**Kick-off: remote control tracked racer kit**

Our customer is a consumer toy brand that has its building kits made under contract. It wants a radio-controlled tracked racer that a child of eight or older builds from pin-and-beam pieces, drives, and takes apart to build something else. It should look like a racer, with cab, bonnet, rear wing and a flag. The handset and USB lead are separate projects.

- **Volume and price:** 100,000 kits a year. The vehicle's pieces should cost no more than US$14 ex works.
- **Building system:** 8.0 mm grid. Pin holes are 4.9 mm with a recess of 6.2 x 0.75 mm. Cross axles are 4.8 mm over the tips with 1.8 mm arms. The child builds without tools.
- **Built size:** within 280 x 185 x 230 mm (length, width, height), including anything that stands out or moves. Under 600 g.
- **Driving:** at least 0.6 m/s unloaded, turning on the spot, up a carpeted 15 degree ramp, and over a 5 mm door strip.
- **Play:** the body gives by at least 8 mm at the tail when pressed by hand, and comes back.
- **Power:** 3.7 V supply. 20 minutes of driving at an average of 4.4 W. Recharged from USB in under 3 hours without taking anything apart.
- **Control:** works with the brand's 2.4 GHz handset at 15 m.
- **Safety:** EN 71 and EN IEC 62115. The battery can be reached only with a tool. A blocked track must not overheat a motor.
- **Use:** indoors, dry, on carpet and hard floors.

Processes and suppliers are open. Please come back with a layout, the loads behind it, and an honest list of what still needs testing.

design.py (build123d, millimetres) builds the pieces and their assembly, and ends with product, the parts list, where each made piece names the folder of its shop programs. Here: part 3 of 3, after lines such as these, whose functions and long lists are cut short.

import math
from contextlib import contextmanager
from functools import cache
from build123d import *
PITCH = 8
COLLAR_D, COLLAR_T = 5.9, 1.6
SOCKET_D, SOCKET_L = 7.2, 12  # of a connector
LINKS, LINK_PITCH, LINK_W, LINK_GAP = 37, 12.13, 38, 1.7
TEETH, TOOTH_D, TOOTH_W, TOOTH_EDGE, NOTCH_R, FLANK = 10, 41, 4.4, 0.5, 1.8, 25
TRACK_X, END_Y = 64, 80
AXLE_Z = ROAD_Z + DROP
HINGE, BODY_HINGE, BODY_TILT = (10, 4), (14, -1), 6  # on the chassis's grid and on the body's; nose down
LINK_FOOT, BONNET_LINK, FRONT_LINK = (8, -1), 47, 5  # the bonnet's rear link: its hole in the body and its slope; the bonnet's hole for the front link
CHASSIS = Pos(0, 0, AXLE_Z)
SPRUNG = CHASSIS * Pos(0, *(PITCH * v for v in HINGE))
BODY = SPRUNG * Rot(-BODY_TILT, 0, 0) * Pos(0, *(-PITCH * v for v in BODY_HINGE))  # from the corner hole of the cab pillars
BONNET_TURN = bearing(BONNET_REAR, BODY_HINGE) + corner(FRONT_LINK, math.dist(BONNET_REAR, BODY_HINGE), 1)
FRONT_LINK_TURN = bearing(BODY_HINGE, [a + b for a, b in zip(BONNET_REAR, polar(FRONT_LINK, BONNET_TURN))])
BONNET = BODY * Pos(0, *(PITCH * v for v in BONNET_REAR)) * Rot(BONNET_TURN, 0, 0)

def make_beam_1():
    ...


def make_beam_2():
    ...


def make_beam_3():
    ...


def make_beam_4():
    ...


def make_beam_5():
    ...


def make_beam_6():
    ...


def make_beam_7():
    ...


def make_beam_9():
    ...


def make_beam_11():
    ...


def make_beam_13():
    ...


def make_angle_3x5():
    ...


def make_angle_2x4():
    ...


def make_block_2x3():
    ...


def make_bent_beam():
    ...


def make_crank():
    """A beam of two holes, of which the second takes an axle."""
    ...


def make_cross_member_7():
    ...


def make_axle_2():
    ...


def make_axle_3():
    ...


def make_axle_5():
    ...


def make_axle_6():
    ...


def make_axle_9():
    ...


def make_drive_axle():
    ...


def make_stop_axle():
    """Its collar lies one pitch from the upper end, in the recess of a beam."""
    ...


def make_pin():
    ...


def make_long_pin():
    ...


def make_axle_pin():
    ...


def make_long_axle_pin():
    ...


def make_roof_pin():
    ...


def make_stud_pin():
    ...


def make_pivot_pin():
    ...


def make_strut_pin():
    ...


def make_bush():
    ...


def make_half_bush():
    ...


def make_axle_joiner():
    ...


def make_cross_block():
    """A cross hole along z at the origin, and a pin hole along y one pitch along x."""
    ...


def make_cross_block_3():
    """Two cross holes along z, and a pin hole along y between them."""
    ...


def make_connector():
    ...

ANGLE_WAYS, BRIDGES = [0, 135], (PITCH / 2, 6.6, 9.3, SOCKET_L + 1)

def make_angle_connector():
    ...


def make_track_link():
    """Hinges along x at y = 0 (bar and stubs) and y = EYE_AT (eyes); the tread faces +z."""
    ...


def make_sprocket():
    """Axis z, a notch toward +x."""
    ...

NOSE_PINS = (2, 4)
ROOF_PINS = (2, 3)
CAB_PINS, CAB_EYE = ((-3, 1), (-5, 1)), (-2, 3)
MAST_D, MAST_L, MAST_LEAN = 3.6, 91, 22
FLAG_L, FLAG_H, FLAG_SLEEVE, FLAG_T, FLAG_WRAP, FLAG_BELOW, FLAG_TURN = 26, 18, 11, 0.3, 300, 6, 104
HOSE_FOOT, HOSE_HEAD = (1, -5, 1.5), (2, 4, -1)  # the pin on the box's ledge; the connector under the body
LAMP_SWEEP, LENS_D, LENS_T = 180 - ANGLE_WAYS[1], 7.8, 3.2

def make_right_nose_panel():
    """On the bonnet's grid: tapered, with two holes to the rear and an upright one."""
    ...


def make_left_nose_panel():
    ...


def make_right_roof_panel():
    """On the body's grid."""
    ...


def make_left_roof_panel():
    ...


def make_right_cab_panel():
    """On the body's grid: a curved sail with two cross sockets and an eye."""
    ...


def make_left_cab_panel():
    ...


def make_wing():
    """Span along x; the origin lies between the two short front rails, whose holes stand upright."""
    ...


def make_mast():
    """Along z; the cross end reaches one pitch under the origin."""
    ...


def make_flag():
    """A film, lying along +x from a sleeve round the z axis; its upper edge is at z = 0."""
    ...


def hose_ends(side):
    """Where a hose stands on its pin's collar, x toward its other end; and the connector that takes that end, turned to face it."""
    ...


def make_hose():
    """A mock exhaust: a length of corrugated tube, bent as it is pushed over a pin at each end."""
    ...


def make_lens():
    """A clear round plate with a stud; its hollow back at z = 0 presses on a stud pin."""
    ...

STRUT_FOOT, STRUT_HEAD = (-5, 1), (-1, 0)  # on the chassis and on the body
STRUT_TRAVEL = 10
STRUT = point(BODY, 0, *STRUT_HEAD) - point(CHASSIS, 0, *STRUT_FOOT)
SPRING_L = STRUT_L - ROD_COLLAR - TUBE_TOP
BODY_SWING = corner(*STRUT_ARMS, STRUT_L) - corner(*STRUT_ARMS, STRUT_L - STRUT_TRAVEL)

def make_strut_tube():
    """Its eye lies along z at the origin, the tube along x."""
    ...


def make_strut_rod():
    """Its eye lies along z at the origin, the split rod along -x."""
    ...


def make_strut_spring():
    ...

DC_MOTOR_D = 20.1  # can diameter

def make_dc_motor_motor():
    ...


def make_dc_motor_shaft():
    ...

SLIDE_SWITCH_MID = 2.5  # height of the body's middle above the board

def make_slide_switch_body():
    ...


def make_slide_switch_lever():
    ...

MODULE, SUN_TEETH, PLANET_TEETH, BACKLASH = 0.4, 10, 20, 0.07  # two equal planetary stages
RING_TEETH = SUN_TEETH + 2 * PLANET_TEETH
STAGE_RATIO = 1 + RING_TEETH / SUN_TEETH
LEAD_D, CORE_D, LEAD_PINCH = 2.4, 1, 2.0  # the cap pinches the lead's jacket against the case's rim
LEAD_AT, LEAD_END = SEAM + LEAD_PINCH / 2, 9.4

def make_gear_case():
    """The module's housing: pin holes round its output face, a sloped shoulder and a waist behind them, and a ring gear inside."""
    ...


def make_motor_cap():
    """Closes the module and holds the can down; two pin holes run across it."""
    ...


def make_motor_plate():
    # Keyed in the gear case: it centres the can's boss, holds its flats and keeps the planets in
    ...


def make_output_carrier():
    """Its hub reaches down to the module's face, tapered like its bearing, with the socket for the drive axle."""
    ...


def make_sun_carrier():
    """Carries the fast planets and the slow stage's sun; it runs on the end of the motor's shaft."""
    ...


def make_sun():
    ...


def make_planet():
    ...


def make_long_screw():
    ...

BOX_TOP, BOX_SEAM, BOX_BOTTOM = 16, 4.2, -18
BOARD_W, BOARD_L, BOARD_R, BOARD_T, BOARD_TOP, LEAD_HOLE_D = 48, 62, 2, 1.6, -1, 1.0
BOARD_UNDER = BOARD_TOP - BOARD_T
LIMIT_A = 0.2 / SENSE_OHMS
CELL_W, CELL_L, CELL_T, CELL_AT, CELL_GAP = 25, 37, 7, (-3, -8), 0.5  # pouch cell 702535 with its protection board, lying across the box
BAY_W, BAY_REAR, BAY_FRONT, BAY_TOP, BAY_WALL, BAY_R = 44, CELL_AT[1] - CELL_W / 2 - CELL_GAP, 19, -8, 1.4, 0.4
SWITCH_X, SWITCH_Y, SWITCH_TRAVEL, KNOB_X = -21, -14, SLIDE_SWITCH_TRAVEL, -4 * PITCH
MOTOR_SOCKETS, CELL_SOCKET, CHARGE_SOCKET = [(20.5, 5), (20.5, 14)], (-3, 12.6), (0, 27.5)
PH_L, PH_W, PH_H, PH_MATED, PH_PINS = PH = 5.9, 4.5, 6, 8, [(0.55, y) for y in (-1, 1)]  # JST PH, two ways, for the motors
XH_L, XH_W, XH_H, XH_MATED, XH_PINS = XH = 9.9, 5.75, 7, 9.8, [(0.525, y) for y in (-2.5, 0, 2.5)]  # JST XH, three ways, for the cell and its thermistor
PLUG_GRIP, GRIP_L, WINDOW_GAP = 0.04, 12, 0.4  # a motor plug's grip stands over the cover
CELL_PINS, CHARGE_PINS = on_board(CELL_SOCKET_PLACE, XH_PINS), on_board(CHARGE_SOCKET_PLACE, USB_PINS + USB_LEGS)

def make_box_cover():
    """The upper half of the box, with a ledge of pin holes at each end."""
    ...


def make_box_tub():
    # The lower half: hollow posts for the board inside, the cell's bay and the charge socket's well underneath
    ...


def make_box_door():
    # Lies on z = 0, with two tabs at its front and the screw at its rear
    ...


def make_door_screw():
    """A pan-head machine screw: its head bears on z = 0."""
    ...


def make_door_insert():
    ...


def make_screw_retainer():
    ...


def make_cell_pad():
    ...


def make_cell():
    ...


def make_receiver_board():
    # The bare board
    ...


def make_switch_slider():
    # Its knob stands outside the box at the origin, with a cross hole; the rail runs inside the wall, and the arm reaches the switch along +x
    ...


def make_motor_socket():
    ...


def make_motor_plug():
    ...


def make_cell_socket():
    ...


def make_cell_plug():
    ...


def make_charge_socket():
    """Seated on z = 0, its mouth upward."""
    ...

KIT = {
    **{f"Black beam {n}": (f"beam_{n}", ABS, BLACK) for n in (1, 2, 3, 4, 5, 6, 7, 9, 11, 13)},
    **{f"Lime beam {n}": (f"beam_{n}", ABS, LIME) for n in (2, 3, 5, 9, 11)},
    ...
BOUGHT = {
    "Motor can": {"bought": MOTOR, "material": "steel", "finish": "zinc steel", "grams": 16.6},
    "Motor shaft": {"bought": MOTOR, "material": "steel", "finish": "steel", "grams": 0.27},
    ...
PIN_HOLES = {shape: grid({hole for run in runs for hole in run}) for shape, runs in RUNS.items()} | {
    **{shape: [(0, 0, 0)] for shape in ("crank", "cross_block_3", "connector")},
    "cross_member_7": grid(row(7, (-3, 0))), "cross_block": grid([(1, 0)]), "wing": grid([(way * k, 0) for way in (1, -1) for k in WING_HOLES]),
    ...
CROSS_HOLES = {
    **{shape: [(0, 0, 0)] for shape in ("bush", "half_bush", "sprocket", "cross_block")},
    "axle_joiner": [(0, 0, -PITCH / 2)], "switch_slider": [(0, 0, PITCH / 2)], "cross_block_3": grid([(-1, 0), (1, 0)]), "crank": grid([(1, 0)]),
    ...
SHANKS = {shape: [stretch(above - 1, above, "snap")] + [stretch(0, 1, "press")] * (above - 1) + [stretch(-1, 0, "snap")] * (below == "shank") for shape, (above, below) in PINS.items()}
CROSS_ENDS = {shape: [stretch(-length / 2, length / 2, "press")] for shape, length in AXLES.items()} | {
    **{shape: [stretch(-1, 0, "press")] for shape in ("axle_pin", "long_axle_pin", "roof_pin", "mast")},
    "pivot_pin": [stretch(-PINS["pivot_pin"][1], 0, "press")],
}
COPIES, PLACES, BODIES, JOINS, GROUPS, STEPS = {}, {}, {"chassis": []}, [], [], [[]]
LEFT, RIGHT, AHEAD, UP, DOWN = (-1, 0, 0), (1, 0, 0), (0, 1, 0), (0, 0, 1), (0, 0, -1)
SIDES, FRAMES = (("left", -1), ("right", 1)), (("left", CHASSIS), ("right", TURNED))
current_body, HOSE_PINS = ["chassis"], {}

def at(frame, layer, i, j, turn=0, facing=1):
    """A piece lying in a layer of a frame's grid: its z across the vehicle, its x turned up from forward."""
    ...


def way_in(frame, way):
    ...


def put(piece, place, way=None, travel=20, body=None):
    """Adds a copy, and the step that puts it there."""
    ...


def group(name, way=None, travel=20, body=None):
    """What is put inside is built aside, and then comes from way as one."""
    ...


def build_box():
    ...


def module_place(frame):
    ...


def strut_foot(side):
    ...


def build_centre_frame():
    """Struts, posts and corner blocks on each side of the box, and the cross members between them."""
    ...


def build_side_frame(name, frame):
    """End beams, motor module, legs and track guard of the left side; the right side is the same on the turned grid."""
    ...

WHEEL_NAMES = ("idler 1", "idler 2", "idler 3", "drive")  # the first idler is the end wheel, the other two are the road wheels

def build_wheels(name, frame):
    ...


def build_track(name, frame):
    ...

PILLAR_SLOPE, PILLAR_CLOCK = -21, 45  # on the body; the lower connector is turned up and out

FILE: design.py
def build_body_side(name, side):
    out, inward = (side, 0, 0), (-side, 0, 0)
    on = lambda layer, i, j, turn=0, facing=1: at(BODY, side * layer, i, j, turn, facing)
    pin_in = lambda layer, i, j: at(BODY, side * layer, i, j, facing=-side)
    pin_out = lambda layer, i, j: at(BODY, side * layer, i, j, facing=side)
    put("Lime beam 11", on(3, -3, 0))
    for i in (0, 4):
        put("Black pin", on(3.5, i, 0), out)
    for i in (-3, -2, 5, 6):
        put("Long pin", pin_in(3.5, i, 0), out)
    put("Lime angle 3x5", on(4, 0, 0), out)
    put("Lime beam 3", on(4, 5, 0), out)
    put("Black beam 2", on(4, -3, 0), out)
    put("Black beam 7", on(2, -8, 0), inward)
    put("Block 2x3", on(2, 5, -1), inward)
    # Cab pillar and roof edge
    for j in (1, 2):
        put("Long pin", pin_in(3.5, 0, j), inward)
    put("Lime beam 2", on(3, 0, 1, 90), inward)
    put("Lime angle 3x5", on(2, 0, 3, facing=-1), inward)
    for i in ROOF_PINS:
        put("Roof pin", pin_in(2.5, i, 3), out)
    put(f"{name.title()} roof panel", BODY, out)
    put("White beam 5", on(1, 1, 3), inward)
    put("Axle pin", on(1.5, 5, 3, PILLAR_SLOPE, -side), out)
    top = BODY * Pos(side * 3 * PITCH, 5 * PITCH, 3 * PITCH) * Rot(PILLAR_SLOPE, 0, 0)
    foot = top * Pos(0, 4 * PITCH, 0) * Rot(0, side * PILLAR_CLOCK, 0)
    with group(f"{name} screen pillar", out):
        put("Connector", top * Location(Plane((0, 0, 0), inward, AHEAD)))
        put("Pivot pin", foot * Pos(0, -3.5 * PITCH, 0) * Rot(90, 0, 0), way_in(top, AHEAD))
        put("Connector", foot * Rot(0, 0, -90), way_in(top, AHEAD))
        put("Blue pin", foot * Pos(0, 0, -PITCH / 2), way_in(foot, DOWN))
        put("Black beam 1", foot * Pos(0, 0, -PITCH), way_in(foot, DOWN))
    # The block and the pin for the hose's connector
    layer, i, j = HOSE_HEAD
    put("Axle pin", pin_out(layer + 0.5, i - 1, j + 1), inward)
    put("Cross block", on(layer, i - 1, j + 1), inward)
    put("Black pin", BODY * Pos(side * layer * PITCH, i * PITCH, (j + 0.5) * PITCH), way_in(BODY, DOWN))
    # Rails under the nose
    put("Tan pin", on(2.5, 6, -1), out)
    put("Blue pin", on(2.5, 7, -1), out)
    put("Black beam 13", on(3, 5, -1), out)
    for (i, j), way in ((LINK_FOOT, 1), (BODY_HINGE, -1)):
        put("Blue pin", on(2.5, i + way, j), inward)
        put("Crank", on(2, i + way, j, 90 + 90 * way), inward)
    # Tail
    for i in (-8, -6):
        put("Axle pin", pin_in(2.5, i, 0), out)
    put("Cross block 3", on(3, -7, 0), out)
    put("Blue pin", on(1.5, -4, 0), inward)
    put("Black pin", on(1.5, -5, 0), inward)
    put("Block 2x3", on(1, -5, 0), inward)
    with group(f"{name} cab side", out):
        put("Lime beam 5", on(2, -5, 1))
        for i, j in CAB_PINS:
            put("Long axle pin", pin_in(2.5, i, j), out)
        put(f"{name.title()} cab panel", BODY, out)


def build_bonnet():
    """Stripes of beams; in the middle one hang the two links to the body and the crank of the lamp bar."""
    put("White beam 11", at(BONNET, -1, 0, 0))
    for i in (0, 1, 3, FRONT_LINK, 6, 9, 10):
        put("Long pin", at(BONNET, -0.5, i, 0), RIGHT)
    put("Black beam 3", at(BONNET, 0, 0, 0, 180 + BONNET_LINK - BONNET_TURN), RIGHT)
    put("Black beam 2", at(BONNET, 0, FRONT_LINK, 0, 180 + FRONT_LINK_TURN - BONNET_TURN), RIGHT)
    for i in (1, FRONT_LINK + 1):
        put("Black beam 4", at(BONNET, 0, i, 0), RIGHT)
    put("Crank", at(BONNET, 0, 10, 0, -90), RIGHT)
    put("White beam 11", at(BONNET, 1, 0, 0), RIGHT)
    for side in (-1, 1):
        put("Black pin", at(BONNET, 1.5 * side, 8, 0), (side, 0, 0))
        put("Lime beam 9", at(BONNET, 2 * side, 1, 0), (side, 0, 0))
        for i in NOSE_PINS:
            put("Long axle pin", at(BONNET, 2.5 * side, i, 0, facing=-side), (side, 0, 0))


LAMP_BAR = BONNET * Pos(0, 10 * PITCH, -PITCH)


def build_lamps(name, side):
    out, elbow = (side, 0, 0), LAMP_BAR * Pos(side * 3.5 * PITCH, 0, 0)
    swept = elbow * Rot(0, 90 - 90 * side, 0) * Rot(0, 0, -LAMP_SWEEP)
    put("Bush", at(LAMP_BAR, side, 0, 0), out)
    put("Half bush", at(LAMP_BAR, 1.75 * side, 0, 0), out)
    with group(f"{name} lamps", out):
        put("Angle connector", elbow * Rot(0, 0, 180 if side > 0 else -ANGLE_WAYS[1]))
        put("Axle 3", swept * Pos(2 * PITCH, 0, 0) * Rot(0, 90, 0), way_in(swept, RIGHT))
        for k in (2, 3):
            put("Cross block", swept * Location(Plane((k * PITCH, 0, 0), (0, 0, side), RIGHT)), way_in(swept, RIGHT))
            face = swept * Location(Plane((k * PITCH, PITCH / 2, side * PITCH), z_dir=AHEAD))
            stud = put("Stud pin", face * Rot(180, 0, 0), way_in(face, UP))
            JOINS.append([put("Lens", face, way_in(face, UP)), stud, "press"])


def build_body():
    up = way_in(BODY, UP)
    with group("left body side"):
        build_body_side("left", -1)
    for i in (1, 4):
        put("Long pin", at(BODY, -0.5, i, 3), RIGHT)
    put("Black beam 5", at(BODY, 0, 1, 3), RIGHT)
    put("Long pin", at(BODY, -0.5, -4, 1), RIGHT)
    socket = at(BODY, 0, -4, 1, 90 + MAST_LEAN)
    put("Connector", socket, RIGHT)
    put("Axle 5", at(BODY, 0, *LINK_FOOT), RIGHT)
    put("Bush", at(BODY, -1, *LINK_FOOT), RIGHT, 40)
    with group("bonnet", RIGHT, 60):
        build_bonnet()
    put("Bush", at(BODY, 1, *LINK_FOOT), RIGHT, 30)
    with group("right body side", RIGHT, 40):
        build_body_side("right", 1)
    put("Axle 6", at(LAMP_BAR, 0, 0, 0), RIGHT, 40)
    for name, side in SIDES:
        put(f"{name.title()} nose panel", BONNET, (side, 0, 0), 30)
        build_lamps(name, side)
        upright = lambda layer, j, turn=0: BODY * Pos(side * layer * PITCH, -7 * PITCH, j * PITCH) * Rot(0, 0, turn)
        put("Black beam 2", upright(3, 1, 90 + 90 * side), up)
        put("Long pin", upright(3, 1.5) * Rot(180, 0, 0), up)
        put("Black pin", upright(2, 1.5), up)
    put("Wing", BODY * Pos(0, -7 * PITCH, 2 * PITCH), up)
    foot = socket * Pos(SOCKET_L, 0, 0) * Rot(0, 90, 0)
    with group("flag mast", way_in(foot, UP)):
        mast = put("Mast", foot)
        JOINS.append([put("Flag", foot * Pos(0, 0, MAST_L - FLAG_BELOW) * Rot(0, 0, FLAG_TURN), way_in(foot, UP), 30), mast, "glue"])

def build():
    with group("box"):
        build_box()
    build_centre_frame()
    for name, frame in FRAMES:
        build_side_frame(name, frame)
    for name, frame in FRAMES:
        build_wheels(name, frame)
        build_track(name, frame)
    for socket in ("Motor socket-1", "Motor socket-2"):
        JOINS.append([put("Motor plug", PLACES[socket], UP), socket, "press"])
    knob = CHASSIS * Pos(KNOB_X, SWITCH_Y, BOX_SEAM + PITCH - 0.2)
    put("Axle 2", knob, UP, body="switch")
    put("Axle joiner", knob * Pos(0, 0, PITCH), UP, body="switch")
    for name, side in SIDES:
        foot, socket = hose_ends(side)
        pin = put("Black pin", foot * Pos(0, 0, -COLLAR_T / 2), UP)
        JOINS.append([hose := put("Hose", foot, UP), pin, "snap"])
        with group(f"{name} hose end", way_in(socket, LEFT), body="body"):
            put("Connector", socket)
            HOSE_PINS[hose] = put("Axle pin", socket * Pos(SOCKET_L, 0, 0) * Rot(0, 90, 0), way_in(socket, RIGHT))
    with group("body", way_in(BODY, UP), 50, "body"):
        build_body()
    put("Axle 9", at(BODY, 0, *BODY_HINGE), RIGHT, 80, "body")
    for _, side in SIDES:
        put("Strut pin", at(BODY, 4.5 * side, *STRUT_HEAD, facing=-side), (side, 0, 0), body="body")
    # A pin snaps into the holes at its ends and is tight in the one between; an axle is pressed into its cross holes
    shape_of = {name: KIT[name.rpartition("-")[0]][0] for name in PLACES if name.rpartition("-")[0] in KIT}
    for offers, takes in ((SHANKS, PIN_HOLES), (CROSS_ENDS, CROSS_HOLES)):
        seats = [(name, tuple((PLACES[name] * Pos(*seat)).position)) for name, shape in shape_of.items() for seat in takes.get(shape, ())]
        for name, shape in shape_of.items():
            for (a, b), kind in offers.get(shape, ()):
                a, b = (tuple((PLACES[name] * Pos(*end)).position) for end in (a, b))
                JOINS.extend([name, other, kind] for other, seat in seats if other != name and math.dist(a, seat) + math.dist(seat, b) < math.dist(a, b) + 0.02)


@cache
def shape_made_by(maker):
    return maker()


def copies(piece, maker):
    return [place * shape_made_by(maker) for place in COPIES[piece]]


# ---- Joints, gearing and wiring
def hinge(name, on, moves, place, **more):
    return {"name": name, "type": "hinge", "on": on, "moves": moves, "at": list(place.position), "axis": [1, 0, 0], **more}


def first(body, piece):
    return next(name for name in BODIES[body] if name.startswith(piece))


def sprocket_of(body):
    return first(body, ("Lime sprocket", "White sprocket"))


def links_on(body, along=0):
    """The links, nearest to a wheel first; each is measured so far along from its bar."""
    middle = PLACES[sprocket_of(body)].position
    return sorted((copy for copy in PLACES if copy.startswith("Track link")), key=lambda copy: ((PLACES[copy] * Pos(0, along, 0)).position - middle).length)


def mechanism():
    """Joints and couples."""
    joints, couples = [hinge("body spring", "chassis", "body", SPRUNG, range=[0, BODY_SWING])], []
    for number, (name, _) in enumerate(SIDES, 1):
        for wheel in WHEEL_NAMES:
            body = f"{name} {wheel}"
            joints.append(hinge(body, "chassis", body, PLACES[first(body, "Bush")]))
        drive, carrier, rotor, case = f"{name} drive", f"{name} sun carrier", f"{name} rotor", f"Gear case-{number}"
        end, far, near = (f"{name} {wheel}" for wheel in WHEEL_NAMES[:-1])
        for idler, leader, link in ((end, drive, links_on(end)[0]), (near, drive, links_on(near)[0]), (far, near, links_on(near)[1])):
            couples.append({"follows": idler, "drive": leader, "between": [sprocket_of(idler), sprocket_of(leader)], "belt": link})
        for stage, holder, sun in (("slow", drive, carrier), ("fast", carrier, rotor)):
            for k in (1, 2, 3):
                planet = f"{name} {stage} planet {k}"
                joints.append(hinge(planet, holder, planet, PLACES[BODIES[planet][0]]))
                couples.append({"follows": planet, "drive": holder, "ratio": -RING_TEETH / PLANET_TEETH, "between": [BODIES[planet][0], case], "planet": True})
            joints.append(hinge(sun, "chassis", sun, PLACES[first(sun, "Sun")]))
            couples.append({"follows": sun, "drive": holder, "ratio": STAGE_RATIO, "between": [first(sun, "Sun"), BODIES[f"{name} {stage} planet 1"][0]], "planet": True})
        tube, rod = f"{name} strut tube", f"{name} strut rod"
        joints.append(hinge(f"{name} strut", "body", rod, PLACES[f"Strut rod-{number}"], range=[-5, 5]))
        joints.append({"name": f"{name} strut travel", "type": "slide", "on": rod, "moves": tube, "at": list(PLACES[f"Strut rod-{number}"].position),
                       "axis": list(STRUT.normalized()), "range": [0, STRUT_TRAVEL]})
    joints.append({"name": "power switch", "type": "slide", "on": "chassis", "moves": "switch", "at": list((PLACES["Switch lever-1"] * Pos(0, 0, SLIDE_SWITCH_MID)).position), "axis": [0, -1, 0],
                   "range": [0, SWITCH_TRAVEL], "holds_by": ["Switch lever-1", "Switch body-1"]})
    return joints, couples


def lead(d, *points):
    return {"d": d, "finish": "black rubber", "through": [["chassis", [x, y, z + AXLE_Z], list(way)] for (x, y, z), way in points]}


def motor_cores(frame):
    """Inside a module's cap the lead parts: one core ends on the upper terminal, the other passes the rear bearing to the lower one."""
    place, tab, entry = CHASSIS.inverse() * module_place(frame), DC_MOTOR_D * 0.33, LEAD_END
    down = way_in(place, (0, -1, 0))
    ways = ([(-0.6, entry, 0), (-0.6, tab + 0.2, 0.3)], [(0.6, entry, 0), (1.8, tab - 1, 0.9), (1.8, 0, 1.6), (1.4, -tab, 1.3)])
    return [lead(CORE_D, *[(tuple((place * Pos(x, y, LEAD_AT + z)).position), down) for x, y, z in way]) for way in ways]


def cell_leads():
    """Plus, thermistor and minus run from the cell's end round the fence, with enough slack to lay the cell aside before its plug is pulled."""
    end, level, plug = CELL_AT[0] + CELL_L / 2, BAY_TOP - CELL_T + 2.5, BOARD_UNDER - XH_MATED
    leads = []
    for k, (x, _) in enumerate(CELL_PINS):
        lane, y, low = BAY_W / 2 - 1 - 1.2 * k, CELL_SOCKET[1], plug - 3.2
        start, across = CELL_AT[1] - 8 + 3 * k, y + 1.5 * (1 - k)
        leads.append(lead(CORE_D, ((end, start, level), RIGHT), ((lane, start + lane - end + 1, level), (0, 1, 0)), ((lane, across - 5, level - 1), (0, 1, -0.2)),
                          ((lane - 5, across, low), LEFT), ((x + 3.3, across, low), LEFT), ((x, y, plug), UP)))
    return leads


def wiring():
    exit_x, top = LEAD_AT - 5.5 * PITCH, BOARD_TOP + PH_MATED + GRIP_L
    (x1, y1), (x2, y2) = MOTOR_SOCKETS
    return [
        # Each motor's two cores run in one jacket from its cap to its plug, below the body's lowest place
        lead(LEAD_D, ((exit_x, -END_Y, LEAD_END), UP), ((exit_x, -END_Y, 15), UP), ((exit_x + 2, -72, 26), (0.3, 1, 0.7)), ((16.5, -46, 31), (0.3, 1, 0)),
             ((x1, -20, 28), (0, 1, -0.15)), ((x1, y1 - 7.5, top + 7.5), (0, 1, 0)), ((x1, y1, top), DOWN)),
        lead(LEAD_D, ((-exit_x, END_Y, LEAD_END), UP), ((-exit_x, END_Y, 14.5), UP), ((-exit_x - 2, 71, 23), (-0.4, -1, 0)), ((-15, 50, 19), (0, -1, 0)),
             ((0, 33, 23), (1, -0.7, 0.3)), ((14, 20, 26.5), (1, -0.95, 0)), ((x2, y2, top), DOWN)),
        *[core for _, frame in FRAMES for core in motor_cores(frame)],
        *cell_leads(),
    ]


if __name__ == "__main__":
    build()
    assembly = Compound(children=[
        *copies("Motor can", make_dc_motor_motor),  # Motor can
        *copies("Motor shaft", make_dc_motor_shaft),  # Motor shaft
        *copies("Switch body", make_slide_switch_body),  # Switch body
        *copies("Switch lever", make_slide_switch_lever),  # Switch lever
        *copies("Cell", make_cell),  # Cell
        *copies("Motor socket", make_motor_socket),  # Motor socket
        *copies("Motor plug", make_motor_plug),  # Motor plug
        *copies("Cell socket", make_cell_socket),  # Cell socket
        *copies("Cell plug", make_cell_plug),  # Cell plug
        *copies("Charge socket", make_charge_socket),  # Charge socket
        *copies("Door screw", make_door_screw),  # Door screw
        *copies("Door insert", make_door_insert),  # Door insert
        *copies("Screw retainer", make_screw_retainer),  # Screw retainer
        *copies("Long screw", make_long_screw),  # Long screw
        *copies("Black beam 1", make_beam_1),  # Black beam 1
        *copies("Black beam 2", make_beam_2),  # Black beam 2
        *copies("Black beam 3", make_beam_3),  # Black beam 3
        *copies("Black beam 4", make_beam_4),  # Black beam 4
        *copies("Black beam 5", make_beam_5),  # Black beam 5
        *copies("Black beam 6", make_beam_6),  # Black beam 6
        *copies("Black beam 7", make_beam_7),  # Black beam 7
        *copies("Black beam 9", make_beam_9),  # Black beam 9
        *copies("Black beam 11", make_beam_11),  # Black beam 11
        *copies("Black beam 13", make_beam_13),  # Black beam 13
        *copies("Lime beam 2", make_beam_2),  # Lime beam 2
        *copies("Lime beam 3", make_beam_3),  # Lime beam 3
        *copies("Lime beam 5", make_beam_5),  # Lime beam 5
        *copies("Lime beam 9", make_beam_9),  # Lime beam 9
        *copies("Lime beam 11", make_beam_11),  # Lime beam 11
        *copies("White beam 5", make_beam_5),  # White beam 5
        *copies("White beam 11", make_beam_11),  # White beam 11
        *copies("Black angle 3x5", make_angle_3x5),  # Black angle 3x5
        *copies("Lime angle 3x5", make_angle_3x5),  # Lime angle 3x5
        *copies("Angle 2x4", make_angle_2x4),  # Angle 2x4
        *copies("Block 2x3", make_block_2x3),  # Block 2x3
        *copies("Bent beam", make_bent_beam),  # Bent beam
        *copies("Crank", make_crank),  # Crank
        *copies("Cross member 7", make_cross_member_7),  # Cross member 7
        *copies("Black pin", make_pin),  # Black pin
        *copies("Blue pin", make_pin),  # Blue pin
        *copies("Tan pin", make_pin),  # Tan pin
        *copies("Long pin", make_long_pin),  # Long pin
        *copies("Black long pin", make_long_pin),  # Black long pin
        *copies("Axle pin", make_axle_pin),  # Axle pin
        *copies("Long axle pin", make_long_axle_pin),  # Long axle pin
        *copies("Roof pin", make_roof_pin),  # Roof pin
        *copies("Stud pin", make_stud_pin),  # Stud pin
        *copies("Pivot pin", make_pivot_pin),  # Pivot pin
        *copies("Strut pin", make_strut_pin),  # Strut pin
        *copies("Axle 2", make_axle_2),  # Axle 2
        *copies("Axle 3", make_axle_3),  # Axle 3
        *copies("Axle 5", make_axle_5),  # Axle 5
        *copies("Axle 6", make_axle_6),  # Axle 6
        *copies("Axle 9", make_axle_9),  # Axle 9
        *copies("Drive axle", make_drive_axle),  # Drive axle
        *copies("Stop axle", make_stop_axle),  # Stop axle
        *copies("Bush", make_bush),  # Bush
        *copies("Half bush", make_half_bush),  # Half bush
        *copies("Axle joiner", make_axle_joiner),  # Axle joiner
        *copies("Cross block", make_cross_block),  # Cross block
        *copies("Cross block 3", make_cross_block_3),  # Cross block 3
        *copies("Connector", make_connector),  # Connector
        *copies("Angle connector", make_angle_connector),  # Angle connector
        *copies("Left nose panel", make_left_nose_panel),  # Left nose panel
        *copies("Left roof panel", make_left_roof_panel),  # Left roof panel
        *copies("Left cab panel", make_left_cab_panel),  # Left cab panel
        *copies("Right nose panel", make_right_nose_panel),  # Right nose panel
        *copies("Right roof panel", make_right_roof_panel),  # Right roof panel
        *copies("Right cab panel", make_right_cab_panel),  # Right cab panel
        *copies("Wing", make_wing),  # Wing
        *copies("Mast", make_mast),  # Mast
        *copies("Flag", make_flag),  # Flag
        *copies("Hose", make_hose),  # Hose
        *copies("Lens", make_lens),  # Lens
        *copies("Strut tube", make_strut_tube),  # Strut tube
        *copies("Strut rod", make_strut_rod),  # Strut rod
        *copies("Strut spring", make_strut_spring),  # Strut spring
        *copies("Gear case", make_gear_case),  # Gear case
        *copies("Motor cap", make_motor_cap),  # Motor cap
        *copies("Motor plate", make_motor_plate),  # Motor plate
        *copies("Output carrier", make_output_carrier),  # Output carrier
        *copies("Sun carrier", make_sun_carrier),  # Sun carrier
        *copies("Sun", make_sun),  # Sun
        *copies("Planet", make_planet),  # Planet
        *copies("Box cover", make_box_cover),  # Box cover
        *copies("Box tub", make_box_tub),  # Box tub
        *copies("Box door", make_box_door),  # Box door
        *copies("Switch slider", make_switch_slider),  # Switch slider
        *copies("Receiver board", make_receiver_board),  # Receiver board
        *copies("Cell pad", make_cell_pad),  # Cell pad
        *copies("Lime sprocket", make_sprocket),  # Lime sprocket
        *copies("White sprocket", make_sprocket),  # White sprocket
        *copies("Track link", make_track_link),  # Track link
    ])
    joints, couples = mechanism()
    RATIO, EFFICIENCY = STAGE_RATIO ** 2, 0.8
    MOTOR_RPM, MOTOR_RATED, MOTOR_STALL, IDLE_A, STALL_A = 13000, 0.0007, 0.0037, 0.15, 1.9
    MOTOR_PEAK = MOTOR_STALL * (LIMIT_A - IDLE_A) / (STALL_A - IDLE_A)
    DRIVE = 250
    sprocket_turn = -360 * DRIVE / (TEETH * LINK_PITCH)

    product = {
        "name": "Radio-controlled tracked racer, pin-and-beam kit",
        "yearly": 100000,
        "pieces": {name: {"folder": shape, "material": material, "finish": finish} for name, (shape, material, finish) in KIT.items()} | BOUGHT,
        "bodies": BODIES,
        "joins": JOINS,
        "joints": joints,
        "couples": couples,
        "loops": [{"between": [f"{name} strut tube", "chassis"], "at": list(strut_foot(side).position), "axis": [1, 0, 0]} for name, side in SIDES],
        "stops": [{"joint": f"{name} strut travel", "at": end, "between": [f"Strut rod-{k}", f"Strut tube-{k}"]} for k, (name, _) in enumerate(SIDES, 1) for end in (0, STRUT_TRAVEL)],
        "springs": [{"copy": f"Strut spring-{k}", "from": [f"{name} strut tube", list(PLACES[f"Strut spring-{k}"].position)],
                     "to": [f"{name} strut rod", list((PLACES[f"Strut spring-{k}"] * Pos(0, 0, SPRING_L)).position)]} for k, (name, _) in enumerate(SIDES, 1)],
        # Each hose is pushed over a pin at both ends, and the upper pin bends it as the body swings
        "bends": [[hose, pin] for hose, pin in HOSE_PINS.items()],
        "drives": [{"joint": f"{name} drive", "by": [f"Motor can-{k}", f"Motor shaft-{k}"], "rated": round(MOTOR_RATED * RATIO * EFFICIENCY, 3),
                    "peak": round(MOTOR_PEAK * RATIO * EFFICIENCY, 3), "speed": round(MOTOR_RPM * 6 / RATIO), "brake": False} for k, (name, _) in enumerate(SIDES, 1)],
        "rolls": {"along": [0, 1, 0], "wheels": [[f"{name} {wheel}", links_on(f"{name} {wheel}", LINK_PITCH / 2)[0]] for name, _ in SIDES for wheel in WHEEL_NAMES[1:3]], "driven_by": "left idler 3"},
        # Supply: one 3.7 V cell, 550 mAh, through a JST XH plug (3 A), a resettable fuse (2 A) and a transistor that the slide switch works: that is the stop.
        # 3.7 V rail, 2 A at most: two MOSFET bridges with a pin for each gate. A shunt and a comparator hold each motor to 1 A at start, stall and reversal;
        # it is fed by a two-core lead and a JST PH plug (2 A).
        # Behind a diode and a store of their own, 20 mA: the controller, its status light, and a 2.8 V regulator for the 2.4 GHz radio.
        # 5 V rail, 0.3 A, from the USB-C socket under the box: the charger, which fills the cell in its bay in about two hours and reads its thermistor by the plug's third pole.
        # There are no brakes, encoders or other sensors. The kit's handset and USB lead are units apart from the vehicle and are left out
        "cables": wiring(),
        "order": GROUPS + STEPS[0],
        "show": [{"move": {f"{name} drive": sprocket_turn for name, _ in SIDES}, "seconds": 2}, {"move": {"body spring": BODY_SWING}, "seconds": 0.4}, {"move": {"body spring": 0}, "seconds": 0.4},
                 {"move": {f"{name} drive": 0 for name, _ in SIDES}, "seconds": 2}, {"move": {"power switch": SWITCH_TRAVEL}, "seconds": 0.6}, {"move": {"power switch": 0}, "seconds": 0.6}],
        "spec": {"grams": 514, "volts": 3.7, "watts": 4.4, "run_hours": 0.33},
    }
